# Long-reach six-axis handling robot

## Who needs it and why
- Cell builders who buy through our dealers. They load machines, pack and stack with one floor-mounted robot arm where a shorter arm would need a travelling rail.
- Dealers install and service it on site, so motors and leads must be exchangeable there.
- Volume: 400 a year.

## Performance
- Payload 35 kg, at a reach of 2,538 mm from the turning axis to the wrist centre.
- The load's centre may lie 250 mm in front of the tool face and 200 mm off the tool axis.
- Repeatability 0.1 mm.

Least ranges and top speeds, counted from lower arm upright and forearm level:

| Motion | Range | Speed |
|---|---|---|
| Base turn | ±180° | 160°/s |
| Shoulder | −80° to +120° | 125°/s |
| Elbow | −70° to +185° | 160°/s |
| Forearm roll | ±320° | 220°/s |
| Wrist bend | ±110° | 220°/s |
| Tool turn | ±320° | 320°/s |

## Size and mass
- At most 700 kg, for dealers' hoists and ordinary factory floors.
- The foot fits a 550 mm square plinth. The cable end may overhang at the rear.

## Environment
- Dusty, splashed machine shops: IP54 overall, IP67 at the wrist.

## What it must fit
- Tools: ISO 9409-1-80-6-M8 face.
- Customers' valve boxes: four M8 threads on 200 × 50 mm, on top of the forearm.
- Our existing controller cabinet: 200 V three-phase motor supply, mean demand 4 kW, one cable to the robot.
- Two 8 mm air lines and the user's signal wires must run from the floor to the upper arm.

## Safety
- Every axis holds its load when power drops.
- Base, shoulder and elbow have mechanical stops behind the controller's limits.

**Design reasoning**

**1. Two nearly equal links make the reach**

The shoulder stands 145 mm ahead of the turning axis and 540 mm up. The lower arm is 1,150 mm. The forearm line runs 1,225 mm forward and 210 mm above the elbow. Reach is 145 + 1,150 + √(1,225² + 210²) = 2,538 mm.

A forearm 175 mm longer on a shorter lower arm would reach as far. It would add about 100 N m at the elbow, which is over half of that joint's margin.

**2. What the load asks of each joint**

With the wrist turned for the worst case, the load's centre is √(425² + 200²) = 470 mm from the wrist centre. The load weighs 343 N. Link weights are estimates until castings are weighed.

| Joint | Load | With links | Rated | Peak |
|---|---|---|---|---|
| J2 shoulder | 343 × 2.863 = 983 N m | about 3,600 | 3,900 | 8,500 |
| J3 elbow | 343 × 1.713 = 588 N m | about 1,020 | 1,200 | 3,400 |
| J4 roll | 161 N m | | 300 | 750 |
| J5 bend | 161 N m | about 170 | 250 | 620 |
| J6 tool | 343 × 0.2 = 69 N m | | 130 | 240 |

J1 carries no weight about its axis. Stretched out, the arm has an inertia of about 750 kg m² by estimate. The 5,000 N m peak then reaches 160°/s in about 0.4 s.

**3. The shoulder lifts without a balancer**

A spring balancer would allow a smaller J2 drive. It would also need room behind the shoulder, where the lower arm lies at −90°. A 4.4 kW motor through 171:1 gives 28.4 × 171 × 0.85 = 4,130 N m, so the reducer's 3,900 N m is the limit. By estimate that covers the load unaided, but the static margin is only about 8%, too little to rely on before the links are weighed.

**4. Wrist motors stay behind the elbow**

With the bend and tool motors at the wrist, 13.6 kg would sit about 1.2 m further out and add 13.6 × 9.81 × 1.2 = 160 N m. J3 would then need about 1,180 N m, nearly its whole rating. Their leads would also have to survive the forearm's roll. So the motors stand on the rear of the elbow casing and drive three concentric shafts, and no cable runs along the forearm.

The shafts are coupled: rolling J4 also turns the J5 and J6 trains. The controller must correct for this.

**5. Reduce at the joint, not at the elbow**

The J6 shaft is 12 mm across and about 1 m long. With a 50:1 reducer behind the tool flange it carries 130 / 50 = 2.6 N m and twists 2,600 × 1,000 / (80,000 × 2,036) = 0.016 rad. That is 0.0003 rad at the tool. With the reducer in the elbow it would carry 130 N m and twist 0.8 rad.

J4 and J5 follow the same rule, with reducers of 29:1 and 43:1. Mitre gears turn the J5 and J6 drives through the wrist. Shims set every mitre mesh.

**6. The cables go up the turning axis**

A motor on the J1 axis would force the harness round the outside, where it would wrap at each half turn. I offset the motor and drive a hollow 29:1 reducer through 24:110 teeth, 133:1 in all. A steel tube with a 58 mm acetal liner passes the harness. The pinion's teeth stand over 140 mm from the motor's flange, so a ball bearing beside them takes their side load.

The harness twists over about half a metre, between a clamp in the base and a grommet in the head. It then climbs the outside of the lower arm to the elbow.

**7. A full turn needs a stop that moves**

A fixed block would take its own width and the dog's width out of the circle. A lever on the base swings 16.7° each way before it meets a cast block, so J1 keeps ±180°.

J2 stops on polyurethane pads 1° beyond its range, and J3 on a sleeved pin 2° beyond. These pads catch a slow overrun, not the arm at full speed, and J1's lever has no pad. Before release all three axes need energy absorbers that stop the loaded arm at full speed, as ISO 10218-1 asks, and still leave the brief's ranges. At 180°/s the stretched arm alone brings ½ × 750 × 3.14² = 3,700 J to J1's stop. Each absorber's stroke, and the force that lever, lugs, pin and reducers then bear, have still to be worked out. The model does not have these absorbers yet.

**8. One-sided lower arm, light upper arm**

A fork round the head would need a second bearing and would block the J2 motor on the left. One beam on the right leaves motor and reducer on the axis. It is a box about 216 × 140 mm, narrowing to 216 × 103 mm toward the elbow, with walls of 8 to 11 mm. J2's full peak would bend even the narrow end to only 8,500 N m / 265 cm³ = 32 MPa, against a yield of at least 220 MPa, so ductile iron serves for stiffness.

From the elbow outwards the castings are aluminium A356-T6, because each kilogram at the wrist costs J3 12 N m. The upper arm tube is 165 mm across with an 8 mm wall. J3's peak gives 3,400 N m / 148 cm³ = 23 MPa.

**9. The foot**

Eight M20 bolts hold a foot 456 mm square. If J2's peak tips it about its edge, the farthest bolt carries 8,500 × 0.423 / 0.618 = 5.8 kN.

**10. Bought parts**

- Six servo motors of three sizes, each with a brake and an absolute encoder.
- Six cycloidal reducers with their own main bearings.
- Bearings, seals, plugs, sockets and screws.

**Making 400 a year**

- Large housings: sand castings with cores, then machined. This asks for draft, rounded edges and 3 mm of stock on the faces.
- J2 and J3 motor pilots: bored in one set-up with the reducer seats, so that the sun gears run central.
- Brackets and panels: laser cut and bent, which needs no stamping dies.
- Gears: turned, toothed and case-hardened, with their main seats ground.
- Tool flange, bearing sleeves and seal ring: turned, with the fits ground.

**Order of assembly**

1. Fit the cable tube, J1 reducer and gear into the base, then the head, the harness in its grommet and the J1 motor.
2. Add the J2 reducer and motor, then the lower arm.
3. Build the elbow on a bench: geared shafts, cover, tube, J4 reducer, J3 reducer and motor. Hang it on the lower arm.
4. Build the wrist into the forearm on a bench and slide the forearm on.
5. Fit the wrist motors only now. Their brakes would otherwise hold the shafts while the splines look for their teeth.
6. Tie and plug in the harness, wire the connector panel and close it.

**Service**

- Each motor comes off with four screws and its plugs. Its brake comes off with it, so the arm is propped first.
- A loop in the leads lets the wired panel draw 180 mm off its box, to change the encoder cells.
- Each grease room has filling and drain plugs.

**Check against the brief**

- Reach: met, 2,538 mm.
- Payload of 35 kg: not yet shown. By estimate J2, the tightest joint, holds it with about 8% to spare. Valve boxes on the forearm use up that margin at about 20 N m a kilogram. To be tested once the links are weighed. If they leave J2 no margin, the castings beyond the shoulder must be lightened or its reducer enlarged.
- Load's centre: within the rated torque of J4, J5 and J6, by the table above. The tilt on the reducers' main bearings is to be tested.
- Ranges: the joints allow ±180°, −90° to +135°, −80° to +206°, ±360°, ±125° and ±360°. The harness clears the lower arm by only an estimated 8 mm at J2 = −90°, so the shoulder's rear end is to be tested with the harness on. If it rubs, the tie plate and head bracket must hold the loop lower.
- Speeds: the gearing gives 180, 140, 178, 250, 250 and 360°/s. Lifting the full load at full stretch at 125°/s takes 3,600 × 2.18 / 0.85 = 9.2 kW from a 4.4 kW motor, so that holds only in bursts. To be tested. The brief's speeds also ask 3,150 to 3,730 rpm of motors whose rated power and torque meet at about 1,500 to 1,600 rpm. Before release their makers' curves must show enough torque up there, or faster windings must be chosen.
- Repeatability: to be tested. Play in the teeth and spline of the J6 train alone can show as about 0.1 mm at 200 mm from the tool axis. That is the whole allowance before the other axes add theirs, if a point is approached from changing sides. ISO 9283 measures from one side only, and a full load 200 mm off a level tool axis then holds the J6 teeth to one side with 69 / 50 = 1.4 N m at the shaft. No weight closes the play of J1, or of J6 with the tool axis upright, so a miss is still possible there. If the test shows one, those gears and the J6 spline must be paired for less play; the sorting adds cost.
- Mass: about 600 kg by estimate, against 700 kg at most. To be confirmed on the scales.
- Foot: met, 456 mm square on a 550 mm plinth.
- IP54 and IP67: to be tested. The grease rooms have O-rings or gaskets at their faces and lip seals at their shafts. Silicone sealant must fill the counterbores over the tool flange's screws once they are tight, because water would otherwise pass them to the J6 reducer's own seal. The model does not include it yet.
- Tool face and forearm threads: met, with six M8 on an 80 mm circle and four M8 on 200 × 50 mm.
- Cabinet: 200 V and one cable, met. Mean demand of 4 kW, to be tested.
- Air and signals: met, two 8 mm lines and a 24-pole signal lead, ending at a bracket on the elbow.
- Exchange on site: met for the motors. Drawing a new harness through the 58 mm liner is to be tested.
- Stops: not yet met. J1 to J3 have them, but they do not hold the arm at full speed, as 7 says.
- Holding: every motor has a brake. J2's must hold 3,600 / 171 = 21 N m at the motor, to be tested.

design.py (build123d, millimetres) builds the pieces and their assembly, and ends with product, the parts list, where each made piece names the folder of its shop programs. Part 1 of 5:

FILE: design.py
"""Six-axis handling robot, 35 kg at 2,538 mm. Left and right are seen from behind: +y is left."""
import math
from bisect import bisect
from collections import namedtuple
from functools import cache
from itertools import accumulate

from build123d import *


# ---------------------------------------------------------------- axes and pose
SHOULDER_X, SHOULDER_Z = 145, 540
ARM_LENGTH, ELBOW_RISE, FOREARM_LENGTH, FLANGE_X = 1150, 210, 1225, 175
J1_POSE, J2_POSE, J3_POSE = 16, -39.5, -21
RANGES = {"J1": (-180, 180), "J2": (-90, 135), "J3": (-80, 206), "J4": (-360, 360), "J5": (-125, 125), "J6": (-360, 360)}

BASE = Location()
HEAD = Rot(0, 0, J1_POSE)
ARM = HEAD * Pos(SHOULDER_X, 0, SHOULDER_Z) * Rot(0, J2_POSE, 0)
ELBOW = ARM * Pos(0, 0, ARM_LENGTH) * Rot(0, -J3_POSE, 0)
UPPER = ELBOW * Pos(0, 0, ELBOW_RISE)
WRIST = UPPER * Pos(FOREARM_LENGTH, 0, 0)

# ---------------------------------------------------------------- shop sizes
STOCK, DRAFT, LEAD_IN = 3, 1, 0.5
PRESS, FIRM, TIGHT, RING_FIT, SLIP, RUN, PILOT_PLAY = 0.02, 0.03, 0.06, 0.01, 0.04, 0.1, 0.03  # on the diameter: ground press fits to 12, to 30 and to 100; a ball bearing's k5 or N7; play; a pilot's H7/h6
BACKLASH = 0.04
SMALL_BORE, PRESSURE_ANGLE, DEDENDUM, SHIM = 15, 20, 1.25, 0.5
Thread = namedtuple("Thread", "pitch clearance head key counterbore")
METRIC = {3: Thread(0.5, 3.4, 5.5, 2.5, 6.5), 4: Thread(0.7, 4.5, 7, 3, 8), 5: Thread(0.8, 5.5, 8.5, 4, 10), 6: Thread(1, 6.6, 10, 5, 11),
          8: Thread(1.25, 9, 13, 6, 15), 10: Thread(1.5, 11, 16, 8, 18), 12: Thread(1.75, 13.5, 18, 10, 20),
          16: Thread(2, 17.5, 24, 14, 26), 20: Thread(2.5, 22, 30, 17, 33)}
POINT_ANGLE, CUTTER_RADIUS = 140, 10
PLUG, PLUG_PITCH, PLUG_LONG = 10, 1, 8  # DIN 908 grease plugs, M10x1
GASKET_THICK, GASKET_SQUEEZED = 1.5, 1.2
NUTS, WASHERS = {4: (7, 3.2), 5: (8, 4.7)}, {8: (8.4, 15, 1.6), 10: (10.5, 18, 1.6)}  # washers to ISO 7092, hardened
KEY_PROUD, KEY_ROOM = {3: 1.2, 5: 2, 6: 2.5, 10: 3}, 0.3  # DIN 6885: how far a key of that width stands out of its shaft, and the room over it

# Machined features. "at" lists planes that lie on the finished face and look out of the metal; "over" is the metal taken off above it.
Flat = namedtuple("Flat", "name at length width over", defaults=(STOCK + 1,))
Seat = namedtuple("Seat", "name at d depth cored fit over boss lead", defaults=(0, False, 0, 0, LEAD_IN))
Drilled = namedtuple("Drilled", "name at d depth counterbore over", defaults=(0, 0))
Tapped = namedtuple("Tapped", "name at size depth through pitch", defaults=(0, 0))
Reamed = namedtuple("Reamed", "name at d depth")
Keyseat = namedtuple("Keyseat", "name at length width depth")
LeadIn = namedtuple("LeadIn", "name at d")
Notch = namedtuple("Notch", "name at length depth", defaults=(1,))  # a home mark: a V-groove along the plane's x
Flats = namedtuple("Flats", "name at across depth")  # a hexagon on the end of a shaft
MitreTeeth = namedtuple("MitreTeeth", "name at gear turn")  # the plane lies at the apex; the first gap stands that share of a pitch from its x
# Turned pieces: (diameter, z) from the low end to the high end; necks outside and reliefs inside are grooves (diameter, from, to). Bent sheet: panels that hang on the edges of their parent.
Turned = namedtuple("Turned", "outside inside necks reliefs", defaults=((), ()))
Teeth = namedtuple("Teeth", "module count start end")
Keyway = namedtuple("Keyway", "width reach start end")
Panel = namedtuple("Panel", "corners holes folds taps windows", defaults=((), (), (), ()))
Fold = namedtuple("Fold", "start end angle panel radius", defaults=(0,))
Sheet = namedtuple("Sheet", "thickness plane panel")
Lobes = namedtuple("Lobes", "circles")  # an outline of overlapping circles (u, v, diameter)


def on(way, level, spots=((0, 0),)):
    """Planes that look along way at that level. Spots are (y, z) on an X face, (x, z) on a Y face, (x, y) on a Z face."""
    axis, sign = "XYZ".index(way[1]), int(way[0] + "1")
    normal = tuple(sign * (k == axis) for k in range(3))
    return [Plane((*spot[:axis], level, *spot[axis:]), x_dir=(0, 1, 0) if axis == 0 else (1, 0, 0), z_dir=normal) for spot in spots]


def polar(radius, angle, centre=(0, 0)):
    return centre[0] + radius * math.cos(math.radians(angle)), centre[1] + radius * math.sin(math.radians(angle))


def ring(diameter, count, first=0, centre=(0, 0)):
    return [polar(diameter / 2, first + 360 * k / count, centre) for k in range(count)]


def groups(spots, angles, centre=(0, 0)):
    """The same (radial, tangential) spots at each angle."""
    return [polar(across, angle + 90, polar(out, angle, centre)) for angle in angles for out, across in spots]


def four(u, v, centre=(0, 0)):
    return [(centre[0] + a * u, centre[1] + b * v) for a, b in ((1, 1), (-1, 1), (-1, -1), (1, -1))]


def rectangle(u0, u1, v0, v1, radius=0):
    return [(u0, v0, radius), (u1, v0, radius), (u1, v1, radius), (u0, v1, radius)]


def mirrored(half):
    """An outline from its half above the u axis."""
    return [*half, *[(u, -v, *rest) for u, v, *rest in half[::-1] if v]]


def steps(start, *lengths):
    """A stepped profile from (diameter, z where it ends)."""
    starts = [start, *[z for _, z in lengths]]
    return [point for z0, (d, z1) in zip(starts, lengths) for point in ((d, z0), (d, z1))]


def keyway_for(width, d, start, end):
    """The keyway in a hub for a standard key on a shaft of that diameter."""
    return Keyway(width, d / 2 + KEY_PROUD[width] + KEY_ROOM, start, end)


def along(way, planes):
    """The same planes with their x along that vector."""
    return [Plane(plane.origin, x_dir=way, z_dir=plane.z_dir) for plane in planes]


def aimed(way, level, spots, centre=(0, 0)):
    """Planes that look along way, each with its x toward the centre."""
    middle = on(way, level, [centre])[0].origin
    return [Plane(plane.origin, x_dir=middle - plane.origin, z_dir=plane.z_dir) for plane in on(way, level, spots)]


def screw_holes(name, at, size, depth, over=0):
    """Clearance holes under the heads' seats, counterbored if metal stands over them."""
    return Drilled(name, at, METRIC[size].clearance, depth, METRIC[size].counterbore if over else 0, over)


def grease_port(way, level, spots, through, seat=18, over=3, thread=11):
    """A spot face and a tapped passage into a grease room."""
    return Drilled("plug seat", on(way, level, spots), 0, 0, seat, over), Tapped("grease plug", on(way, level, spots), PLUG, thread, through, PLUG_PITCH)


# ---------------------------------------------------------------- bought units
# Clearance is C3 where both rings are tight, and C4 for the two thin sizes on gear hubs that their shrink fits swell
Bearing = namedtuple("Bearing", "name bore outer width")
B6701, B6001 = Bearing("ball bearing 6701-2RS 12x18x4", 12, 18, 4), Bearing("ball bearing 6001 C3 12x28x8", 12, 28, 8)
B6803, B6903 = Bearing("ball bearing 6803-2RS C3 17x26x5", 17, 26, 5), Bearing("ball bearing 6903 C3 17x30x7", 17, 30, 7)
B6805, B6807 = Bearing("ball bearing 6805-2RS C4 25x37x7", 25, 37, 7), Bearing("ball bearing 6807-2RS C4 35x47x7", 35, 47, 7)
B6910, B6911 = Bearing("ball bearing 6910-2RS C3 50x72x12", 50, 72, 12), Bearing("ball bearing 6911-2RS 55x80x13", 55, 80, 13)
B3807 = Bearing("double-row angular-contact ball bearing 3807-2RS C3 35x47x10", 35, 47, 10)
# Flat-wire snap rings without lugs, SW on a shaft and SB in a bore: the groove's diameter, the ring's other diameter, and its thickness
SnapRing = namedtuple("SnapRing", "name groove rim thick")
SW14, SW35, SB26 = SnapRing("SW 14", 13.5, 16.5, 1.2), SnapRing("SW 35", 33.9, 38.5, 1.5), SnapRing("SB 26", 26.8, 23.3, 1.2)
RING_PLAY = 0.1
DIAMOND_LAND = 1.4  # a dowel beside a spigot or another dowel is a diamond pin, which only clocks

# Servo motors, sold with a shaft seal
Motor = namedtuple("Motor", "name flange thick circle screw pilot body length shaft shaft_length key tap fins grams")
MAIN_MOTOR = Motor("AC servo motor 200 V 4.4 kW 28.4 Nm with 24 V brake and absolute encoder", 176, 18, 200, 12, 114.3, 160, 225, 35, 55, 10, 10, 36, 23000)
ELBOW_MOTOR = Motor("AC servo motor 200 V 2 kW 12 Nm with 24 V brake and absolute encoder", 130, 12, 145, 8, 110, 126, 185, 22, 40, 6, 6, 0, 9500)
WRIST_MOTOR = Motor("AC servo motor 200 V 0.85 kW 5.4 Nm with 24 V brake and absolute encoder", 130, 12, 145, 8, 110, 120, 170, 19, 32, 6, 6, 32, 6800)
PILOT_HIGH, SHAFT_SHOULDER = 4, 6
POWER_SOCKET, WRIST_SOCKET, ENCODER_SOCKET, SOCKET_LONG, PLUG_ELBOW, PLUG_TAIL = 32, 17, 12, 10, 46, 70

# Cycloidal reducers: the output face is z = 0 and the case lies below it
Reducer = namedtuple("Reducer", "name ratio length output cap case nose flange bolts bolt sunk taps dowels input cranks pins cord")
ZERO_ANGLE, ZERO_Z = 276, 221
J1_PASSAGE_ANGLES = (88, 152)  # these two screws are reached through the motor's pedestal
J1_SCREW_R, J1_OPEN_ANGLES = 135, (*range(26, 80, 12), *[J1_PASSAGE_ANGLES[1] + 19.5 * k for k in range(1, 9)])
J1_OPEN_SCREWS, J1_DEEP_SCREWS = ([polar(J1_SCREW_R, angle) for angle in angles] for angles in (J1_OPEN_ANGLES, J1_PASSAGE_ANGLES))
J1_SCREWS, J1_DOWEL = J1_OPEN_SCREWS + J1_DEEP_SCREWS, [polar(J1_SCREW_R, 343)]
J2_GROUPS, J3_GROUPS = (90, 210, 330), (30, 150, 270)
J2_SMALL = groups([polar(118, 12 * k) for k in (-2.5, -1.5, -0.5, 0.5, 1.5, 2.5)], J2_GROUPS)
J2_LARGE, J2_DOWEL = groups([(88, -16), (88, 16)], J2_GROUPS), groups([(102, 0)], J2_GROUPS[2:])
J3_SCREWS = groups([(50, 0), (68, 0), (66, -19), (66, 19), (72, -38), (72, 38)], J3_GROUPS)
J3_DOWEL = groups([(84, 0)], J3_GROUPS[1:2])
FLUTE_ANGLES = (45, 135, 225, 315)
J4_SCREWS, J4_DOWEL = groups([polar(62, angle) for angle in (-14.5, 0, 14.5)], FLUTE_ANGLES), [(0, 62)]
J5_SCREWS = ring(86, 16)
J6_SCREWS, J6_DOWEL = groups([polar(33.5, angle) for angle in (-42, -17.5, 17.5, 42)], (0, 180)), [(0, 28)]
J1_REDUCER = Reducer("hollow cycloidal reducer 29:1 2000 Nm with main bearings", 29, 114, 236, (308, 24), 262, (296, 26), (346, 30, 55),
                     ring(324, 16, ZERO_ANGLE + 11.25), 10, 12, [(J1_SCREWS, 12, 24)], [(J1_DOWEL, 12, 16)], 86, (30, 150, 270), 40, 2.5)
J2_REDUCER = Reducer("two-stage cycloidal reducer 171:1 3900 Nm with main bearings", 171, 98, 266, None, 286, (286, 6), (332, 8, 28),
                     ring(308, 16, 11.25), 10, 11, [(J2_SMALL, 10, 22), (J2_LARGE, 16, 28)], [(J2_DOWEL, 8, 12)], 52, J3_GROUPS, 40, 2.5)
J3_REDUCER = Reducer("two-stage cycloidal reducer 121:1 1400 Nm with main bearings", 121, 78, 190, None, 206, (206, 6), (246, 27, 45),
                     ring(226, 16, 11.25), 8, 0, [(J3_SCREWS, 8, 20)], [(J3_DOWEL, 8, 12)], 36, J2_GROUPS, 40, 2)
J4_REDUCER = Reducer("hollow cycloidal reducer 29:1 300 Nm with main bearings", 29, 88, 104, (140, 20), 124, (132, 22), (165, 36, 58),
                     ring(152, 16, 11.25), 6, 0, [(J4_SCREWS, 8, 22)], [(J4_DOWEL, 8, 12)], 42, (), 30, 2)
J5_REDUCER = Reducer("flat cycloidal reducer 43:1 250 Nm with main bearings", 43, 63, 100, None, 118, (118, 4), (148, 45, 58),
                     ring(136, 12, 15), 5, 0, [(J5_SCREWS, 5, 12)], [], 20, (), 44, 2)
J6_REDUCER = Reducer("flat cycloidal reducer 50:1 130 Nm with main bearings", 50, 50, 80, None, 92, (96, 6), (120, 18, 30),
                     ring(107, 12, 15), 4, 0, [(J6_SCREWS, 6, 11)], [(J6_DOWEL, 6, 9)], 16, (), 36, 1.5)
PILOT_DEEP, PLANET_FACE, SUNS, INPUT_SEATS = 4, 12, {86: 86, 52: 34, 36: 22}, (16, 18)
SUN_ROOM = 1.5  # round the shank of a sun gear that the motor carries; the grease passes here from inlet to drain
Stub = namedtuple("Stub", "d key shoulder")  # the input shafts of J5 and J6; the shoulder counts from the apex of their mitre wheel
J5_STUB, J6_STUB = Stub(14, 5, 42), Stub(10, 3, 26)
J4_DRAIN_X, J4_DRAIN_Z = J4_REDUCER.flange[0] / 2 - 2, -48
J4_DRAIN = [Drilled("plug seat", on("+X", J4_DRAIN_X, [(0, J4_DRAIN_Z)]), 0, 0, 16, 3), Drilled("grease plug", on("+X", J4_DRAIN_X, [(0, J4_DRAIN_Z)]), PLUG, PLUG_LONG + 2),
            Drilled("passage", on("+X", J4_DRAIN_X, [(0, J4_DRAIN_Z - 3)]), 3.5, 31)]
GROOVE_WIDE, GROOVE_DEEP = 1.35, 0.78  # O-ring grooves, in cords
# The O-rings in the output faces lie inside the screws, so that the faces which pass the torque stay dry; J6's face is closed
OUTPUT_RINGS = {J1_REDUCER.name: 242, J4_REDUCER.name: 100, J5_REDUCER.name: 70}  # bores
LOBED_RINGS = {J2_REDUCER.name: (50, 70), J3_REDUCER.name: (37, 41)}  # a groove's radius round each planet gear, and its distance from the axis between them
LIP_PRELOAD = 0.125  # share of a shaft seal's section

# Straight mitre pairs: the cones' apex is the origin, and the tips are turned off at the outer diameter
Mitre = namedtuple("Mitre", "module count face outer")
LARGE_MITRE, SMALL_MITRE = Mitre(2, 24, 8, 50.4), Mitre(2, 16, 7, 34.4)

# ---------------------------------------------------------------- base
FOOT_HIGH, DECK_Z, CUP_Z, CELLAR_Z = 30, 207, 128, 112
FOOT_QUARTER = [(205, 92, 25), (228, 115, 25), (228, 188, 25), (188, 228, 25), (98, 228, 25), (75, 205, 25)]
FOOT = mirrored([*FOOT_QUARTER, *[(-x, y, r) for x, y, r in FOOT_QUARTER[::-1]]])
BARREL = [(0, 20), (200, 20), (199.5, FOOT_HIGH + 0.5), (192, FOOT_HIGH + 2, 7), (179, 180, 10), (177, 186), (176.5, DECK_Z + STOCK), (0, DECK_Z + STOCK)]
BASE_RIB, BASE_RIB_TOP, BASE_RIB_THICK = (214, 194), 178, 18  # reach at the foot and at the top
BOX_REAR, BOX_FRONT, BOX_HALF, BOX_LOW, BOX_TOP, BOX_SADDLE, BOX_WALL = -365, -212, 142, 8, 213, 168, 12
ANCHORS, ANCHOR, ANCHOR_SEAT = four(195, 162) + four(112, 198), 20, 28
FOOT_DOWELS = [(195, -200), (-195, 200)]
LEVER_X, LEVER_Z, LEVER_THICK, LEVER_PIN, LEVER_THREAD, LEVER_SWING = -332, 226, 20, 16, 14, 16.7
LEVER = [(-20, -18, 17.9), (124, -18, 8), (124, 18, 8), (-20, 18, 17.9)]
STOP_BLOCK, STOP_BLOCK_TOP = rectangle(-292, -240, 46, 112, 6), 244
BOX_STRIP_Y, BOX_STRIP_TOP, BOX_STRIP_XS = 124, BOX_TOP + 5, (-352, -304)
PANEL_THICK, PANEL_OUTLINE = 3, rectangle(-138, 138, BOX_LOW, BOX_TOP + 1, 5)
PANEL_FACE = BOX_REAR + GASKET_SQUEEZED
PANEL_SCREWS = [(y, z) for y in (-131, 0, 131) for z in (BOX_LOW + 7, BOX_TOP - 7)] + [(-132, 110), (132, 110)]
CABLE_TUBE_D, CABLE_TUBE_BORE, CABLE_TUBE_SEAT, LINER_BORE = 70, 63, 68, 58
CELLAR_D, FLOOR_PLATE_D, FLOOR_PLATE_THICK, FLOOR_RECESS, FLOOR_SCREWS = 348, 374, 2, 8, ring(362, 12, 15)
EARTH_X, EARTH_AT, EARTH_WASHER, TERMINAL_THICK, TERMINAL_LONG = -345, (46, 35), 1.4, 1, 20
ANCHORAGE_X, ANCHORAGE_Y, ANCHORAGE_TOP = -262, -14, 44  # the boss for the harness's clamp
ANCHORAGE_SCREWS = [(ANCHORAGE_Y + side * 18, ANCHORAGE_TOP - 9) for side in (-1, 1)]
BASE_FEATURES = [
    Flat("underside", on("-Z", 0), 480, 480),
    Drilled("anchor holes", on("-Z", 0, ANCHORS), METRIC[ANCHOR].clearance, FOOT_HIGH + 1),
    Reamed("locating holes", on("-Z", 0, FOOT_DOWELS), 12, FOOT_HIGH + 1),
    Seat("floor plate recess", on("-Z", 0), FLOOR_PLATE_D + 2, FLOOR_RECESS, CELLAR_D - 2),
    Tapped("floor plate screws", on("-Z", FLOOR_RECESS, FLOOR_SCREWS), 4, 8.5),
    Seat("deck", on("+Z", DECK_Z), 360, 0, J1_REDUCER.case - 8, over=STOCK + 1),
    Seat("reducer seat", on("+Z", DECK_Z), J1_REDUCER.case, 60, J1_REDUCER.case - 8, True),
    Seat("tube boss", on("+Z", CUP_Z + 2), 104, 0, 60, over=STOCK + 1),
    Seat("tube seat", on("+Z", CUP_Z + 2), CABLE_TUBE_SEAT, CUP_Z + 3 - CELLAR_Z, 60, True),
    Tapped("reducer screws", on("+Z", DECK_Z, J1_REDUCER.bolts), J1_REDUCER.bolt, 25),
    Drilled("anchor seats", on("+Z", ANCHOR_SEAT, ANCHORS), 0, 0, 39, 4),
    Seat("lever boss", on("+Z", LEVER_Z, [(LEVER_X, 0)]), 50, 0, over=STOCK + 1),
    Tapped("lever pin", on("+Z", LEVER_Z, [(LEVER_X, 0)]), 12, LEVER_THREAD + 3),
    Tapped("strip threads", on("+Z", BOX_STRIP_TOP, [(x, side * BOX_STRIP_Y) for x in BOX_STRIP_XS for side in (-1, 1)]), 6, 10),
    Flat("panel face", on("-X", PANEL_FACE, [(0, 110)]), 310, 240, 3 * STOCK),
    Tapped("panel screws", on("-X", PANEL_FACE, PANEL_SCREWS), 5, 12),
    Drilled("earth seat", on("-X", EARTH_X, [EARTH_AT]), 0, 0, 14, 3),
    Tapped("earth screw", on("-X", EARTH_X, [EARTH_AT]), 6, 12),
    Flat("anchorage face", on("-X", ANCHORAGE_X, [(ANCHORAGE_Y, ANCHORAGE_TOP - 4)]), 72, 28),
    Tapped("anchorage screws", on("-X", ANCHORAGE_X, ANCHORAGE_SCREWS), 6, 12),
    *grease_port("+Y", 181, [(0, CUP_Z + 10)], 57, over=5),  # J1's drain
]

# ---------------------------------------------------------------- turning head
SHOULDER = (SHOULDER_X, SHOULDER_Z)
HEAD_Z, PLATE_TOP, PLATE_R, DRUM_TOP, DRUM_R = 258, 288, 226, 335, 166
J1_FACE = HEAD_Z + PILOT_DEEP
PAD_X, PAD_Y, PAD_WIDE, PAD_HOLES = 105, 234, 38, (276.5, 316.5)
WALL_FACE, WALL_BACK, WALL_R, J2_FLOOR, J2_MOTOR_Y = -75, 12, 170, -2, 28
J2_FACE = WALL_FACE - J2_REDUCER.flange[2]
WALL_NECK = [(50, 276), (208, 276), (226, 352, 60), (262, 430), (50, 430)]
# J2's stops lie a degree beyond its range. Each has a polyurethane pad: across the axis, along it, and thick
FRONT_LUG = [(200, 272), (290, 305, 10), (228, 369), (200, 380)]
REAR_LUG, REAR_LUG_TOP = [(20, 450), (-30, 468, 30), (-84, 488, 5), (-88, 512), (20, 512)], 509
LUG_Y, REAR_LUG_Y = (-74, -30), (-74, -8)
BUFFER, BUFFER_Y, BUFFER_HOLES, BUFFER_PLATE = (50, 40, 15), -54, (-14, 14), 3
REAR_BUFFER_R, FRONT_BUFFER_R = 204, 223
J2_HOME, HOME_PIN = (10, 197), 8  # from J2: with the axis at zero, a setting pin passes through the ear into the arm's stop block
EAR, EAR_Y = [(120, 690), (140, 750, 12), (238, 750, 14), (242, 660)], (-30, -10)
EAR_HOLES = {14: [(179, 735), (223, 712)], 6.6: [(205, 739), (208, 727)]}
REAR_RIB = [(-20, 278), (100, 278), (100, 350, 20), (-20, 448)]
BUTTRESS = [(276, 150, 216, 112, 30), (330, 186, 226, 106, 18), (385, 222, 248, 103, 11), (430, 250, 272, 98, 9), (480, 268, 290, 62, 9), (545, 278, 300, 2, 9)]  # z, rear, front, left, radius
DOG, DOG_Z = rectangle(197, 229, -13, 13, 8), 222
PEDESTAL_TOP, PEDESTAL_SLAB, PEDESTAL_HALF, J1_MOTOR_ANGLE = 440, 30, 86, 120
J1_PINION_TEETH, J1_GEAR_TEETH = Teeth(2, 24, 135, 157), Teeth(2, 110, 0, 20)
J1_MOTOR = polar(J1_GEAR_TEETH.module * (J1_PINION_TEETH.count + J1_GEAR_TEETH.count) / 2, J1_MOTOR_ANGLE)
J1_GEAR_Z, J1_ROOM_R, J1_ROOM_TOP, J1_PINION_ROOM = 278, 117, 308, 66
J1_BEARING_Z, J1_WELL = 329, B6911.outer + 8  # the pinion's own bearing, just over its teeth
TUBE_SEAL, TUBE_PASSAGE, GROMMET_THICK = (CABLE_TUBE_D, 85, 8), CABLE_TUBE_D + 2, 12
# The harness's leads: diameter, and radius and angle in the bundle
LEADS = {"J1 power": (14, 15.5, 337), "J1 encoder": (6, 19.5, 9), "J2 power": (16, 14.5, 270), "J2 encoder": (6, 19.5, 305), "J3 power": (12, 14, 34), "J3 encoder": (6, 17, 186),
         "J4 power": (10, 15, 216), "J4 encoder": (6, 7, 140), "J5 power": (10, 15, 123), "J5 encoder": (6, 10.5, 182), "J6 power": (10, 15, 81), "J6 encoder": (6, 6.5, 81),
         "signals": (8, 4.5, 357), "air 1": (8, 4.5, 219), "air 2": (8, 16, 159)}
BRACKET_SCREWS, BRACKET_Z = [(-134, -178), (-134, -148)], 333
TIE_PLATE_SCREWS, TIE_PLATE_Z = [(-212, 6), (-190, 6)], 292
HEAD_PLUGS = [(-101, -36)]
TABLE_THREADS = [(x, side * y) for x, y in ((206, 126), (166, 168), (-204, 58), (-186, 96)) for side in (-1, 1)]
HEAD_FEATURES = [
    Seat("underside", on("-Z", HEAD_Z), 340, 0, 2 * J1_ROOM_R, over=STOCK + 1),
    Seat("reducer pilot", on("-Z", HEAD_Z), J1_REDUCER.cap[0], PILOT_DEEP, 2 * J1_ROOM_R - 2, True),
    Seat("seal boss", on("-Z", J1_ROOM_TOP), 108, 0, 64, over=STOCK + 1),
    Seat("seal seat", on("-Z", J1_ROOM_TOP), TUBE_SEAL[1], TUBE_SEAL[2], 64, True),
    Seat("tube passage", on("-Z", J1_ROOM_TOP + TUBE_SEAL[2]), TUBE_PASSAGE, DRUM_TOP - J1_ROOM_TOP - TUBE_SEAL[2] + 0.5, 64),
    screw_holes("J1 screws", on("-Z", J1_FACE, J1_SCREWS), 12, DRUM_TOP - J1_FACE + 1),
    Reamed("J1 dowel", on("-Z", J1_FACE, J1_DOWEL), 12, 16),
    Notch("home mark", along((*polar(1, ZERO_ANGLE), 0), on("-Z", HEAD_Z, [polar(165, ZERO_ANGLE)])), 10, 1.5),
    Drilled("J1 screw seats", on("+Z", DRUM_TOP - 2, J1_OPEN_SCREWS), 0, 0, METRIC[12].counterbore, 4),
    Flat("J1 motor face", on("+Z", PEDESTAL_TOP, [J1_MOTOR]), 2 * PEDESTAL_HALF + 8, 2 * PEDESTAL_HALF + 8),
    Seat("J1 motor pilot", on("+Z", PEDESTAL_TOP, [J1_MOTOR]), MAIN_MOTOR.pilot, PILOT_HIGH + 1, J1_WELL - 2 * STOCK, True),
    Seat("pinion well", on("+Z", PEDESTAL_TOP - PILOT_HIGH - 1, [J1_MOTOR]), J1_WELL, PEDESTAL_TOP - PILOT_HIGH - J1_BEARING_Z - 3, J1_WELL - 2 * STOCK),
    Seat("pinion bearing", on("+Z", J1_BEARING_Z + 2, [J1_MOTOR]), B6911.outer + PRESS, B6911.width + 3, J1_PINION_ROOM, True),
    Drilled("J1 screw seats", on("+Z", DRUM_TOP - 2, J1_DEEP_SCREWS), 0, 0, METRIC[12].counterbore, PEDESTAL_TOP - DRUM_TOP + 2),
    Tapped("J1 motor screws", on("+Z", PEDESTAL_TOP, ring(MAIN_MOTOR.circle, 4, 45, J1_MOTOR)), MAIN_MOTOR.screw, 20),
    Flat("bracket pad", on("+Z", BRACKET_Z, [(-134, -163)]), 44, 68),
    Tapped("bracket screws", on("+Z", BRACKET_Z, BRACKET_SCREWS), 8, 16),
    Flat("tie plate pad", on("+Z", TIE_PLATE_Z, [(-204, 2)]), 58, 50),
    Tapped("tie plate screws", on("+Z", TIE_PLATE_Z, TIE_PLATE_SCREWS), 6, 14),
    Drilled("table seats", on("+Z", PLATE_TOP - 4, TABLE_THREADS), 0, 0, 20, 6),
    Tapped("table threads", on("+Z", PLATE_TOP - 4, TABLE_THREADS), 12, 16),
    Tapped("rim threads", on("+Z", PLATE_TOP, [polar(208, angle) for angle in (255, 270, 285)]), 8, 14),
    Flat("buffer face", on("+Z", REAR_LUG_TOP, [(SHOULDER_X - REAR_BUFFER_R - 6, sum(REAR_LUG_Y) / 2)]), BUFFER[0] + 16, 90),
    Tapped("buffer screws", on("+Z", REAR_LUG_TOP, [(SHOULDER_X - REAR_BUFFER_R + u, BUFFER_Y) for u in BUFFER_HOLES]), 6, 11),
    *grease_port("+Z", DRUM_TOP - 1, HEAD_PLUGS, DRUM_TOP - J1_ROOM_TOP),
    Seat("J2 face", on("-Y", WALL_FACE, [SHOULDER]), 2 * WALL_R + 4, 0, J2_REDUCER.case - 8, over=STOCK + 1),
    Seat("J2 reducer seat", on("-Y", WALL_FACE, [SHOULDER]), J2_REDUCER.case, J2_FLOOR - WALL_FACE - 1, J2_REDUCER.case - 8, True),
    Seat("J2 motor pilot", on("-Y", J2_FLOOR - 1, [SHOULDER]), MAIN_MOTOR.pilot, J2_MOTOR_Y - J2_FLOOR + 2, MAIN_MOTOR.pilot - 2 * STOCK, True, 1, lead=0),  # in one set-up with the reducer's seat
    Reamed("J2 home hole", on("-Y", EAR_Y[0] - 1, [(SHOULDER_X + J2_HOME[0], SHOULDER_Z + J2_HOME[1])]), HOME_PIN, EAR_Y[1] - EAR_Y[0] + 2),
    Tapped("J2 reducer screws", on("-Y", WALL_FACE, [(SHOULDER_X + u, SHOULDER_Z + v) for u, v in J2_REDUCER.bolts]), J2_REDUCER.bolt, 25),
    *[Drilled("lifting holes", on("-Y", EAR_Y[0] - 1, spots), d, EAR_Y[1] - EAR_Y[0] + 2) for d, spots in EAR_HOLES.items()],
    Flat("J2 motor face", on("+Y", J2_MOTOR_Y, [SHOULDER]), MAIN_MOTOR.flange + 6, MAIN_MOTOR.flange + 6),
    LeadIn("J2 motor pilot", on("+Y", J2_MOTOR_Y, [SHOULDER]), MAIN_MOTOR.pilot),
    Tapped("J2 motor screws", on("+Y", J2_MOTOR_Y, ring(MAIN_MOTOR.circle, 4, 45, SHOULDER)), MAIN_MOTOR.screw, 20),
    *grease_port("+Y", WALL_BACK - 1, [(SHOULDER_X, SHOULDER_Z + 115)], WALL_BACK - J2_FLOOR + 1),  # J2's drain
    *[Flat("transport pads", on(way, y, [(-PAD_X, 297), (PAD_X, 297)]), PAD_WIDE + 14, 94) for way, y in (("-Y", -PAD_Y), ("+Y", PAD_Y))],
    *[Tapped("transport threads", on(way, y, [(x, z) for x in (-PAD_X, PAD_X) for z in PAD_HOLES]), 12, 22) for way, y in (("-Y", -PAD_Y), ("+Y", PAD_Y))],
]

# ---------------------------------------------------------------- lower arm: z runs from J2 to J3
ELBOW_HUB = (0, ARM_LENGTH)
ARM_PARTING, ARM_WALL, ARM_EDGE = -121, 9, (18, 14)
ARM_HALF, HUB_R, ELBOW_HUB_R = 108, 168, 125
ARM_BLENDS = (700, 1100)  # radii of the curves from the hubs into the beam
ARM_OUTER = [(-215, -200), (-215, 40, 80), (-245, 105, 80), (-245, 620, 300), (-275, 750, 300), (-275, 1040, 50), (-183, 1128, 50), (-183, 1300)]
ARM_INNER = [(-139, 1300), (-139, 1040, 40), (-172, 985, 40), (-172, 765, 200), (-105, 550, 200), (-105, -200)]
ARM_ROOM = (150, 1025)
DISH_FLOOR, DISH_R, DISH_LIP, DISH_TOP = -160, 131, 140, 130
HUB_BOSSES = [polar(143, angle) for angle in (0, 180, 240, 300)]
ELBOW_HUB_Y = (-188, -135)
J3_WALL_FACE = -75
J3_FACE = J3_WALL_FACE - J3_REDUCER.flange[2]
ELBOW_HUB_TAPS = [polar(113, angle, ELBOW_HUB) for angle in (0, 60, 120, 180)]
SHOULDER_PLUG, ELBOW_PLUG = (0, -65), (0, ARM_LENGTH + 72)
LOWER_PAD_Y, LOWER_PAD_Z, UPPER_PAD_Y, UPPER_PAD_Z, PLATE_SCREW_X = -248, 272, -278, 828, 45
ARM_PADS = [(LOWER_PAD_Y, LOWER_PAD_Z), (UPPER_PAD_Y, UPPER_PAD_Z)]
CORE_WINDOWS, CORE_WINDOW_D, CORE_CAP_D = (200, 895), 64, 68  # under the harness plates
CORE_CAPS = on("-Y", ARM_OUTER[3][0], [(0, CORE_WINDOWS[0])]) + on("-Y", ARM_OUTER[4][0], [(0, CORE_WINDOWS[1])])
STOP_FACE_X, STOP_END_Y = 44, -34  # the J2 stop block's front and end
# J3's stop: a sleeved pin in the arm runs round to the ends of a crescent on the casing, two degrees beyond the range
STOP_PIN, STOP_SLEEVE, STOP_PIN_R, STOP_PIN_ANGLE, STOP_PIN_Y, OVERRUN = (25, 65), (40, 30), 138, 278, -135, 2
STOP_PIN_AT, STOP_PIN_DEEP = polar(STOP_PIN_R, STOP_PIN_ANGLE, ELBOW_HUB), STOP_PIN[1] - STOP_SLEEVE[1] - 1
J3_HOME = (148, 268)  # radius and angle from J3: with the axis at zero, a setting pin passes through the casing's lower lug into the arm
ARM_STOP = [(-13, 176, 6), (STOP_FACE_X + STOCK + 1, 194, 6), (STOP_FACE_X + STOCK + 1, 255, 6), (-13, 255, 6)]
ARM_BLOCKS = [(-134, -90, ARM_PARTING, -232, 188, 230), (-128, -90, -178, -262, 956, 1000), (90, 132, -186, -146, 1005, 1055), (90, 134, -186, -140, 1112, 1170)]

BLOCK_FACES = [(-130, -178, 209), (-125, -220, 978)]  # the two rear blocks are faced and tapped


def at_elbow(spots):
    return [(u, ARM_LENGTH + v) for u, v in spots]


ARM_FEATURES = [
    Seat("J2 hub face", on("+Y", J2_FACE + PILOT_DEEP), 310, 0, 130, over=STOCK + 1),
    Seat("J2 pilot", on("+Y", J2_FACE + PILOT_DEEP), J2_REDUCER.output, PILOT_DEEP, 112, True),
    Seat("J3 hub face", on("+Y", J3_FACE + PILOT_DEEP, [ELBOW_HUB]), 230, 0, 70, over=STOCK + 1),
    Seat("J3 pilot", on("+Y", J3_FACE + PILOT_DEEP, [ELBOW_HUB]), J3_REDUCER.output, PILOT_DEEP, 54, True),
    Reamed("J2 dowel", on("+Y", J2_FACE, J2_DOWEL), 8, J2_FACE - DISH_FLOOR + 1),
    Reamed("J3 dowel", on("+Y", J3_FACE, at_elbow(J3_DOWEL)), 8, J3_FACE - ELBOW_HUB_Y[0] + 1),
    Flat("stop block end", on("+Y", STOP_END_Y, [(17, 218)]), 80, 100),
    Reamed("J2 home hole", on("+Y", STOP_END_Y, [J2_HOME]), HOME_PIN, 14),
    Flat("buffer face", on("+X", STOP_FACE_X, [(BUFFER_Y + 4, FRONT_BUFFER_R)]), BUFFER[1] + 20, 104),
    Tapped("buffer screws", on("+X", STOP_FACE_X, [(BUFFER_Y, FRONT_BUFFER_R + u) for u in BUFFER_HOLES]), 6, 11),
    Seat("stop pin", on("+Y", STOP_PIN_Y, [STOP_PIN_AT]), STOP_PIN[0] - FIRM, STOP_PIN_DEEP, 0, True),
    Reamed("J3 home hole", on("+Y", STOP_PIN_Y, [polar(*J3_HOME, ELBOW_HUB)]), HOME_PIN, 12),
    screw_holes("J2 screws", on("-Y", DISH_FLOOR + 12, J2_SMALL), 10, J2_FACE - DISH_FLOOR - 7, 100),
    screw_holes("J2 large screws", on("-Y", DISH_FLOOR + 18, J2_LARGE), 16, J2_FACE - DISH_FLOOR - 13, 100),
    *grease_port("-Y", DISH_FLOOR + 4, [SHOULDER_PLUG], J2_FACE - DISH_FLOOR, 24, 5),
    Tapped("cover threads", on("-Y", ARM_OUTER[0][0] - 2, HUB_BOSSES), 6, 12),
    screw_holes("J3 screws", on("+Y", J3_FACE, at_elbow(J3_SCREWS)), 8, J3_FACE - ELBOW_HUB_Y[0] - 9),
    Drilled("J3 screw seats", on("-Y", ELBOW_HUB_Y[0] + 10, at_elbow(J3_SCREWS)), 0, 0, METRIC[8].counterbore, 12),
    *grease_port("-Y", ELBOW_HUB_Y[0] + 4, [ELBOW_PLUG], J3_FACE - ELBOW_HUB_Y[0], 24, 5),
    Tapped("cover threads", on("-Y", ELBOW_HUB_Y[0], ELBOW_HUB_TAPS), 6, 12),
    *[Flat("block face", on("-X", x, [(y, z)]), 124, 56, 5) for x, y, z in BLOCK_FACES],
    *[Tapped("block threads", on("-X", x, [(y - 28, z), (y + 28, z)]), 8, 14) for x, y, z in BLOCK_FACES],
    Seat("core caps", CORE_CAPS, CORE_CAP_D, ARM_WALL + 1, CORE_WINDOW_D, over=1),
    *[Flat("plate pad", on("-Y", y, [(0, z)]), 140, 44) for y, z in ARM_PADS],
    *[Tapped("plate screws", on("-Y", y, [(-PLATE_SCREW_X, z), (PLATE_SCREW_X, z)]), 6, 13, 13) for y, z in ARM_PADS],
]

# ---------------------------------------------------------------- elbow casing: x from J3, y and z from the J4 axis
J3_AXIS = (0, -ELBOW_RISE)
CASE_REAR, CASE_FLOOR, CASE_FRONT, COVER_FRONT = 78, 104, 187, 215
CASE_OUTLINE = mirrored([(164, 135, 22), (28, 135, 60), (-62, 118, 70), (-127, 68, 22)])
J3_WALL_BACK, J3_WALL_R, J3_FLOOR, J3_MOTOR_Y = -25, 125, -38, 5
ELBOW_WEB, ELBOW_WEB_Y = [(40, -210), (98, -262), (128, -178, 60), (185, -132), (185, -100), (100, -72), (72, -72, 30), (10, -92)], (J3_WALL_FACE + 1, 2)
ELBOW_POCKET, ELBOW_POCKET_Y = [(62, -200, 8), (104, -200, 8), (116, -168, 20), (166, -126, 6), (166, -106), (62, -106, 8)], -36  # the web is a channel, open to the left
ELBOW_RIB = [(-46, -255), (-46, -112), (66, -112), (60, -140, 20)]
ELBOW_LUGS, ELBOW_LUG, ELBOW_LUG_Y = (136, J3_HOME[1]), [(110, -30), (162, -16, 10), (162, 16, 10), (110, 30)], (-62, -28)
CRESCENT_R, CRESCENT_Y, SLEEVE_HALF_ANGLE = (129, 165), -132, math.degrees(math.asin(STOP_SLEEVE[0] / 2 / STOP_PIN_R))
CRESCENT_ENDS = [STOP_PIN_ANGLE - RANGES["J3"][0] - 360 + SLEEVE_HALF_ANGLE + OVERRUN, STOP_PIN_ANGLE - RANGES["J3"][1] - SLEEVE_HALF_ANGLE - OVERRUN]
GEAR_MODULE = 2
# Each train: pinion, gear, the pinion's angle round the axis from the left, and the x of the gear's rear face
Train = namedtuple("Train", "pinion gear angle x")
GEAR_FACE = 14
J6_TRAIN, J5_TRAIN, J4_TRAIN = Train(25, 35, 180, 107), Train(40, 80, 35, 126), Train(30, 90, -35, 145)
TRAINS = {"J4": J4_TRAIN, "J5": J5_TRAIN, "J6": J6_TRAIN}
WRIST_MOTORS = {axis: polar(GEAR_MODULE * (t.pinion + t.gear) / 2, t.angle) for axis, t in TRAINS.items()}
PINION_ROOM = {axis: GEAR_MODULE * (t.pinion + 2) + 6 for axis, t in TRAINS.items()}
GEAR_ROOM_R, J4_BEARING_X, GASKET_LAND, STACK_SHIM = 97, 172, 7, 0.5
GEAR_ROOM = [(0, 0, 2 * GEAR_ROOM_R), *[(*WRIST_MOTORS[axis], PINION_ROOM[axis]) for axis in ("J4", "J5")]]
CASE_SCREWS, CASE_DOWELS = mirrored([(146, 0), (144, 115), (46, 117), (-45, 104), (-110, 48)]), [(0, 113), (-82, -80)]
SIDE_PAD_Y, SIDE_PAD = -135, rectangle(124, 186, -58, 98, 8)
ELBOW_BRACKET_SCREWS, GUIDE_SCREWS = four(18, 50, (156, 8)), [(136, 84), (168, 84)]
POST_TOP, POST_CENTRE = 181, (135, 0)
POSTS = four(40, 58, POST_CENTRE)
OUTLET_SCREWS, OUTLET_PAD_Y = [(150, -50), (150, 50)], 167
CASE_PLUG = (139, -80)
PLATE_PAD_X, PLATE_PAD_Y, REAR_POST_X = 93, -131, POSTS[1][0]
GUARD_Z, GUARD_X, GUARD_SCREWS = -138, 92, [(124, 112), (156, 112)]
CASING_FEATURES = [
    Flat("cover face", on("+X", CASE_FRONT, [(16, 0)]), 330, 300),
    *[Seat("gasket recess", on("+X", CASE_FRONT, [(y, z)]), d + 2 * GASKET_LAND, GASKET_SQUEEZED, d) for y, z, d in GEAR_ROOM],
    Seat("bearing boss", on("+X", CASE_FLOOR), 52, 0, over=STOCK + 1),
    Seat("J6 gear bearing", on("+X", CASE_FLOOR), B6805.outer - RING_FIT, B6805.width, 0, True),
    Seat("bearing relief", on("+X", CASE_FLOOR - B6805.width), B6805.outer - 4, 2),
    Tapped("cover screws", on("+X", CASE_FRONT, CASE_SCREWS), 10, 26),
    Reamed("cover dowels", on("+X", CASE_FRONT, CASE_DOWELS), 8, 12),
    Flat("motor faces", on("-X", CASE_REAR, WRIST_MOTORS.values()), WRIST_MOTOR.flange + 6, WRIST_MOTOR.flange + 6),
    *[Seat(f"{axis} motor pilot", on("-X", CASE_REAR, [spot]), WRIST_MOTOR.pilot, PILOT_HIGH + 1, PINION_ROOM[axis], True) for axis, spot in WRIST_MOTORS.items()],
    Tapped("motor screws", on("-X", CASE_REAR, [s for spot in WRIST_MOTORS.values() for s in ring(WRIST_MOTOR.circle, 4, 45, spot)]), WRIST_MOTOR.screw, 15),
    Tapped("bridge thread", on("-X", REAR_POST_X - 10, [(0, POST_TOP - 20)]), 6, 12),
    Seat("J3 face", on("-Y", J3_WALL_FACE, [J3_AXIS]), 2 * J3_WALL_R + 4, 0, J3_REDUCER.case - 8, over=STOCK + 1),
    Seat("J3 reducer seat", on("-Y", J3_WALL_FACE, [J3_AXIS]), J3_REDUCER.case, J3_FLOOR - J3_WALL_FACE - 1, J3_REDUCER.case - 8, True),
    Seat("J3 motor pilot", on("-Y", J3_FLOOR - 1, [J3_AXIS]), ELBOW_MOTOR.pilot, J3_MOTOR_Y - J3_FLOOR + 2, ELBOW_MOTOR.pilot - 2 * STOCK, True, 1, lead=0),  # in one set-up with the reducer's seat
    Reamed("J3 home hole", on("-Y", ELBOW_LUG_Y[0] - 1, [polar(*J3_HOME, J3_AXIS)]), HOME_PIN, ELBOW_LUG_Y[1] - ELBOW_LUG_Y[0] + 2),
    Tapped("J3 reducer screws", on("-Y", J3_WALL_FACE, [(u, v - ELBOW_RISE) for u, v in J3_REDUCER.bolts]), J3_REDUCER.bolt, 25),
    Flat("bracket pad", on("-Y", SIDE_PAD_Y, [(155, 20)]), 76, 170),
    Tapped("bracket screws", on("-Y", SIDE_PAD_Y, ELBOW_BRACKET_SCREWS + GUIDE_SCREWS), 8, 15),
    Tapped("pad threads", on("-Y", PLATE_PAD_Y, [(PLATE_PAD_X, side * 15) for side in (-1, 1)]), 6, 10),
    *grease_port("-Y", -120, [CASE_PLUG], 80, 20, 5),
    Flat("J3 motor face", on("+Y", J3_MOTOR_Y, [J3_AXIS]), ELBOW_MOTOR.flange + 10, ELBOW_MOTOR.flange + 10),
    LeadIn("J3 motor pilot", on("+Y", J3_MOTOR_Y, [J3_AXIS]), ELBOW_MOTOR.pilot),
    Tapped("J3 motor screws", on("+Y", J3_MOTOR_Y, ring(ELBOW_MOTOR.circle, 4, 45, J3_AXIS)), ELBOW_MOTOR.screw, 15),
    *grease_port("+Y", J3_WALL_BACK - 1, [(0, -ELBOW_RISE - 84)], J3_WALL_BACK - J3_FLOOR + 1, thread=10),  # J3's drain
    Flat("outlet pad", on("+Y", OUTLET_PAD_Y, [(150, 0)]), 50, 146),
    Tapped("outlet screws", on("+Y", OUTLET_PAD_Y, OUTLET_SCREWS), 6, 12),
    Flat("guard pad", on("-Z", GUARD_Z, [(135, 122)]), 100, 84),
    Tapped("guard screws", on("-Z", GUARD_Z, GUARD_SCREWS), 6, 12),
    *grease_port("-Z", -124, [(140, 12)], 31, over=6),  # the gear room's drain
    Flat("post tops", on("+Z", POST_TOP, [POST_CENTRE]), 130, 170),
    Tapped("top plate screws", on("+Z", POST_TOP, POSTS), 8, 18),
]

TUBE_FLANGE_D, TUBE_FLANGE_THICK, TUBE_PILOT, TUBE_D, TUBE_WALL, TUBE_END, TUBE_SEAM = 260, 18, 180, 165, 8, 478, 380
TUBE_SCREWS, TUBE_DOWEL, TUBE_RING = ring(234, 8, 11.25), ring(234, 16, 11.25)[5:6], (175, 2)
# A bulkhead with a seal on the J4 shaft closes the reducer's own grease room
BULKHEAD, J4_SEAL = (424, 436), (38, 50, 7)
TUBE_PLUG_X, TUBE_PLUG_R = BULKHEAD[1] + 7, TUBE_D / 2 - 2
TUBE_RING_X = COVER_FRONT - PILOT_DEEP - GROOVE_DEEP * TUBE_RING[1]
CASE_COVER_FEATURES = [
    Seat("bearing boss", on("-X", J4_BEARING_X), 110, 0, 60, over=STOCK + 1),
    Seat("J4 gear bearing", on("-X", J4_BEARING_X), B6910.outer - RING_FIT, B6910.width + STACK_SHIM, 60, True),
    Seat("joint face", on("-X", CASE_FRONT, [(0, 0)]), 420, 0, over=STOCK + 1, boss=108),
    Reamed("dowels", on("-X", CASE_FRONT, CASE_DOWELS), 8, 12),
    Flat("tube face", on("+X", COVER_FRONT, [(16, 0)]), 330, 300),
    Seat("tube pilot", on("+X", COVER_FRONT), TUBE_PILOT, COVER_FRONT - TUBE_RING_X, TUBE_PILOT - 12, True),
    Drilled("cover screws", on("+X", COVER_FRONT - 12, CASE_SCREWS), METRIC[10].clearance, COVER_FRONT - CASE_FRONT - 8, WASHERS[10][1] + 2, 12),
    Tapped("tube screws", on("+X", COVER_FRONT, TUBE_SCREWS), 10, 22),
    Reamed("tube dowel", on("+X", COVER_FRONT, TUBE_DOWEL), 8, 12),
]
TUBE_FEATURES = [
    screw_holes("flange screws", on("-Z", COVER_FRONT, TUBE_SCREWS), 10, TUBE_FLANGE_THICK + 1),
    Tapped("reducer screws", on("+Z", TUBE_END, J4_REDUCER.bolts), J4_REDUCER.bolt, 16),
    Reamed("dowel", on("-Z", COVER_FRONT, TUBE_DOWEL), 8, 10),
    Notch("home mark", along((0, 1, 0), on("+Z", TUBE_END, [(0, TUBE_D / 2)])), 6, 1.5),
    *grease_port("-Y", -TUBE_PLUG_R, [(0, TUBE_PLUG_X)], 22),  # J4's inlet
]

# ---------------------------------------------------------------- forearm: x from J3. Rows: x, right side, left side, half height, fullness, reach of the fins
J4_FACE = TUBE_END + J4_REDUCER.flange[2]
ROOT_X, ROOT_D, NECK_D, ROOT_END = 558, 162, 150, 615
FOREARM_ROWS = [(600, -51, 51, 51, 2, 79), (625, -51, 51, 51, 2, 77), (660, -51, 51, 51, 2.1, 68), (710, -50, 50, 50, 2.5, 55), (760, -50, 50, 49, 3, 44), (820, -49, 49, 48, 3.4, 30),
                (1050, -49, 49, 48, 3.4, 20), (1100, -49, 47, 39, 3.6, 20), (1128, -52, 37, 37, 4, 20), (1170, -53, 36, 37, 4.5, 20), (1200, -53, 36, 36, 4.5, 20)]
FOREARM_WALL, FOREARM_ROOM_END = 7, 1135
FIN_HALF, FIN_FULLNESS, FIN_BLEND, SECTION_SPANS = 23, 3, 14, 28
BOSS_XS, BOSS_TOP, BOSS_SPAN = (811.5, 1011.5), 57, 50
TIP_R, TIP_FRONT, TIP_LEFT, TIP_DISC_R, TIP_DISC_Y, TIP_SCOOP = 46, 33, 39, 78, (-57, -32), 32
J5_FACE = TIP_DISC_Y[0] - J5_REDUCER.flange[2]
TIP_BORE, PINION_BEARING_X, END_CAP_THICK, CHEEK_SEAL = 52, 36, 7, (38, 48, 4)
KEEPER, KEEPER_Y, SHAFT_WAY = 4, 33.5, 41
ROOT_PAD_TOP, ROOT_PAD_HOLES = ROOT_D / 2 + 2, (586, 0)
KEEPER_SEATS = [plane for way, y in (("-Y", -KEEPER_Y), ("+Y", KEEPER_Y)) for plane in on(way, y, [(FOREARM_LENGTH - PINION_BEARING_X + KEEPER / 2, 0)])]
CHEEK_BEARING_Y = TIP_LEFT - CHEEK_SEAL[2]
TIP = (FOREARM_LENGTH, 0)
TIP_PLUGS, TIP_PLUG_Z = [(FOREARM_LENGTH - 12, -15), (FOREARM_LENGTH + 12, 14)], 42
FLUTES = [Plane((ROOT_END + 14, *polar(52, angle)), x_dir=(1, 0, 0), z_dir=(0, *polar(1, angle))) for angle in FLUTE_ANGLES]
FOREARM_FEATURES = [
    Flat("root face", on("-X", J4_FACE - PILOT_DEEP), 170, 170, STOCK + 4),
    Seat("J4 pilot", on("-X", J4_FACE - PILOT_DEEP), J4_REDUCER.cap[0], PILOT_DEEP, 70, True),
    screw_holes("J4 screws", on("-X", J4_FACE, J4_SCREWS), 8, ROOT_END - J4_FACE + 5),
    Reamed("J4 dowel", on("-X", J4_FACE, J4_DOWEL), 8, 10),
    Flat("screw seats", FLUTES, 28, 68, 36),
    Seat("tip face", on("+X", FOREARM_LENGTH + TIP_FRONT), 60, 0, 34, over=STOCK + 1),
    Seat("pinion room", on("+X", FOREARM_LENGTH + TIP_FRONT), TIP_BORE, TIP_FRONT + PINION_BEARING_X, SHAFT_WAY - 2, True),
    Seat("pinion bearing", on("+X", FOREARM_LENGTH - PINION_BEARING_X), B3807.outer - FIRM, B3807.width, SHAFT_WAY - 2, True, lead=0),  # still tight when the wrist is warm
    Seat("bearing relief", on("+X", FOREARM_LENGTH - PINION_BEARING_X - B3807.width), B3807.outer - 4, 3, SHAFT_WAY - 2),
    Seat("J5 face", on("-Y", TIP_DISC_Y[0], [TIP]), 2 * TIP_DISC_R + 6, 0, 48, over=STOCK + 1),
    Seat("J5 reducer seat", on("-Y", TIP_DISC_Y[0], [TIP]), J5_REDUCER.case, 7, 48, True),
    Seat("bevel room", on("-Y", TIP_DISC_Y[0] + 7, [TIP]), 54, 44, 30),
    Tapped("J5 reducer screws", on("-Y", TIP_DISC_Y[0], [(FOREARM_LENGTH + u, v) for u, v in J5_REDUCER.bolts]), J5_REDUCER.bolt, 14),
    Seat("cheek face", on("+Y", TIP_LEFT, [TIP]), 2 * TIP_R + 4, 0, over=STOCK + 1),
    Seat("cheek seal", on("+Y", TIP_LEFT, [TIP]), CHEEK_SEAL[1], CHEEK_SEAL[2], 0, True),
    Seat("cheek bearing", on("+Y", CHEEK_BEARING_Y, [TIP]), B6807.outer - RING_FIT, B6807.width, 0, True, lead=0),
    Seat("sleeve passage", on("+Y", CHEEK_BEARING_Y - B6807.width, [TIP]), B6807.outer - 4, 16),
    Drilled("keeper seats", KEEPER_SEATS, 0, 0, METRIC[KEEPER].counterbore, 17),
    Tapped("keepers", KEEPER_SEATS, KEEPER, 9, 12),  # their tips stand in front of the pinion bearing's outer ring
    Notch("J5 home mark", along((0, 0, 1), on("+Y", TIP_LEFT, [(FOREARM_LENGTH, 2 - TIP_R)])), 6),
    Flat("root pad", on("+Z", ROOT_PAD_TOP, [(570, 0)]), 84, 64),
    Reamed("pad pin hole", on("+Z", ROOT_PAD_TOP, [ROOT_PAD_HOLES]), 6, 8),
    Tapped("pad threads", on("+Z", ROOT_PAD_TOP, four(8, 10, ROOT_PAD_HOLES)), 4, 8),
    Notch("J4 home mark", on("+Z", ROOT_PAD_TOP, [(541, 0)]), 12),
    Flat("boss tops", on("+Z", BOSS_TOP, [(x, 0) for x in BOSS_XS]), 46, 96),
    Tapped("user threads, 200 x 50", on("+Z", BOSS_TOP, [(x, side * BOSS_SPAN / 2) for x in BOSS_XS for side in (-1, 1)]), 8, 16),
    *grease_port("+Z", TIP_PLUG_Z - 3, TIP_PLUGS, 22, 17, 9),
]

# ---------------------------------------------------------------- wrist: from the wrist centre
RING_R, RING_Y, RING_BORE = 89, (-93, -72), 151
J5_COVER_Y, J5_COVER_TOP = -127, 57
J5_COVER_SCREWS, J5_COVER_DOWEL, J5_SPIGOT = ring(164, 12, 15) + [polar(82, angle) for angle in (180, 150)], [(82, 0)], 3
CHEEK, CHEEK_Y, CHEEK_FLOOR, CHEEK_COVER_Y = rectangle(-48, 122, -50, 50, 14), (42, 82), 56, 98
NOSE_REAR, NOSE_FRONT, NOSE_R = 87, 125, 61
RING_BEVEL = [(RING_R + 2, -100), (RING_R + 2, -90), (126, -58), (140, -58), (140, -100)]
SPUR_TEETH = Teeth(1.5, 50, 6, 16)
CROSS_X = SPUR_TEETH.module * SPUR_TEETH.count
CROSS_SHAFTS, SPUR_ROOM, BEVEL_ROOM = [(0, 0), (CROSS_X, 0)], 84, 36
SLEEVE_Y, SLEEVE_D, SLEEVE_FLANGE, SLEEVE_THICK, SLEEVE_SCREWS, SLEEVE_CORD = 28, CHEEK_SEAL[0], 60, 5, ring(49, 4, 45), 1.5
CHEEK_FACE, SLEEVE_RING_Y = CHEEK_Y[1] - GASKET_SQUEEZED, CHEEK_FLOOR - GROOVE_DEEP * SLEEVE_CORD
CHEEK_SCREWS = [(x, z) for x in (-38, CROSS_X / 2, 112) for z in (-40, 40)]
NOSE_PAD_X, NOSE_PAD_Y = 117, -73
J6_FACE = NOSE_FRONT + J6_REDUCER.flange[2]
WRIST_FEATURES = [
    Seat("cover face", on("-Y", RING_Y[0]), 2 * RING_R + 6, 0, RING_BORE - 8, over=STOCK + 1),
    Seat("reducer passage", on("-Y", RING_Y[0]), RING_BORE, RING_Y[1] - RING_Y[0] + 0.5, RING_BORE - 8, True),
    Reamed("cover dowel", on("-Y", RING_Y[0], J5_COVER_DOWEL), 6, 9),
    Tapped("cover screws", on("-Y", RING_Y[0], J5_COVER_SCREWS), 5, 14),
    Tapped("pad threads", on("-Y", NOSE_PAD_Y, [(NOSE_PAD_X, z) for z in (-9, 0, 9)]), 3, 6),
    Flat("gear cover face", on("+Y", CHEEK_FACE, [(37, 0)]), 190, 120, 2 * STOCK),
    Seat("gear room", on("+Y", CHEEK_FACE, CROSS_SHAFTS), SPUR_ROOM, CHEEK_FACE - CHEEK_FLOOR),
    Seat("O-ring recess", on("+Y", CHEEK_FLOOR, CROSS_SHAFTS[:1]), SLEEVE_D + 4, CHEEK_FLOOR - SLEEVE_RING_Y),
    Seat("J5 sleeve seat", on("+Y", SLEEVE_RING_Y, CROSS_SHAFTS[:1]), SLEEVE_D, SLEEVE_RING_Y - CHEEK_Y[0] + 0.5, 0, True, lead=0.3),
    Seat("J6 sleeve seat", on("+Y", CHEEK_FLOOR, CROSS_SHAFTS[1:]), SLEEVE_D, CHEEK_FLOOR - SLEEVE_Y + 2, 0, True),
    Seat("bevel room", on("+Y", SLEEVE_Y - 2, CROSS_SHAFTS[1:]), BEVEL_ROOM, SLEEVE_Y + 16),
    Tapped("sleeve screws", on("+Y", CHEEK_FLOOR, [(x + u, v) for x, _ in CROSS_SHAFTS for u, v in SLEEVE_SCREWS]), 4, 8.5),
    Tapped("gear cover screws", on("+Y", CHEEK_FACE, CHEEK_SCREWS), 5, 14),
    Flat("J6 face", on("+X", NOSE_FRONT, [(-10, 0)]), 190, 150),
    Seat("J6 reducer seat", on("+X", NOSE_FRONT), J6_REDUCER.case, J6_REDUCER.length - J6_REDUCER.flange[2] + 1, 0, True),
    Seat("pinion room", on("+X", J6_FACE - J6_REDUCER.length - 1), BEVEL_ROOM, 26),
    Tapped("J6 reducer screws", on("+X", NOSE_FRONT, J6_REDUCER.bolts), J6_REDUCER.bolt, 10),
    *grease_port("-Z", -50, [(NOSE_REAR + 9, 0)], 36, 16, 16),  # J6's drain
    Notch("J5 home mark", along((0, 1, 0), on("-Z", CHEEK[0][1], [(0, CHEEK_Y[0] + 5)])), 12, 1.2),
    Notch("J6 home mark", on("-Z", -NOSE_R - 3, [(114, 0)]), 12, 1.2),
]
GEAR_COVER_ROOM = rectangle(-28, CROSS_X + 28, -28, 28, 27)
GEAR_COVER_FEATURES = [
    Flat("joint face", on("-Y", CHEEK_Y[1], [(37, 0)]), 190, 120),
    screw_holes("cover screws", on("+Y", CHEEK_Y[1] + 6, CHEEK_SCREWS), 5, 7, 12),
    *grease_port("+Y", CHEEK_COVER_Y - 3, [(0, 0)], 10, 17, 4, 10),
]

# ---------------------------------------------------------------- turned pieces, each along its own z
GROMMET_LOW, LINER_FLANGE, LINER_LOW = DRUM_TOP - GROMMET_THICK, 3, CELLAR_Z - 6
CABLE_TUBE_TOP = GROMMET_LOW - LINER_FLANGE - 1
LINER_SEAT, LINER_SEAT_Z = CABLE_TUBE_BORE + 1, CABLE_TUBE_TOP - 20
CABLE_TUBE = Turned(steps(CELLAR_Z, (CABLE_TUBE_SEAT + TIGHT, CUP_Z + 2), (CABLE_TUBE_D, CABLE_TUBE_TOP)), steps(CELLAR_Z, (CABLE_TUBE_BORE, LINER_SEAT_Z - 1), (LINER_SEAT, CABLE_TUBE_TOP)))
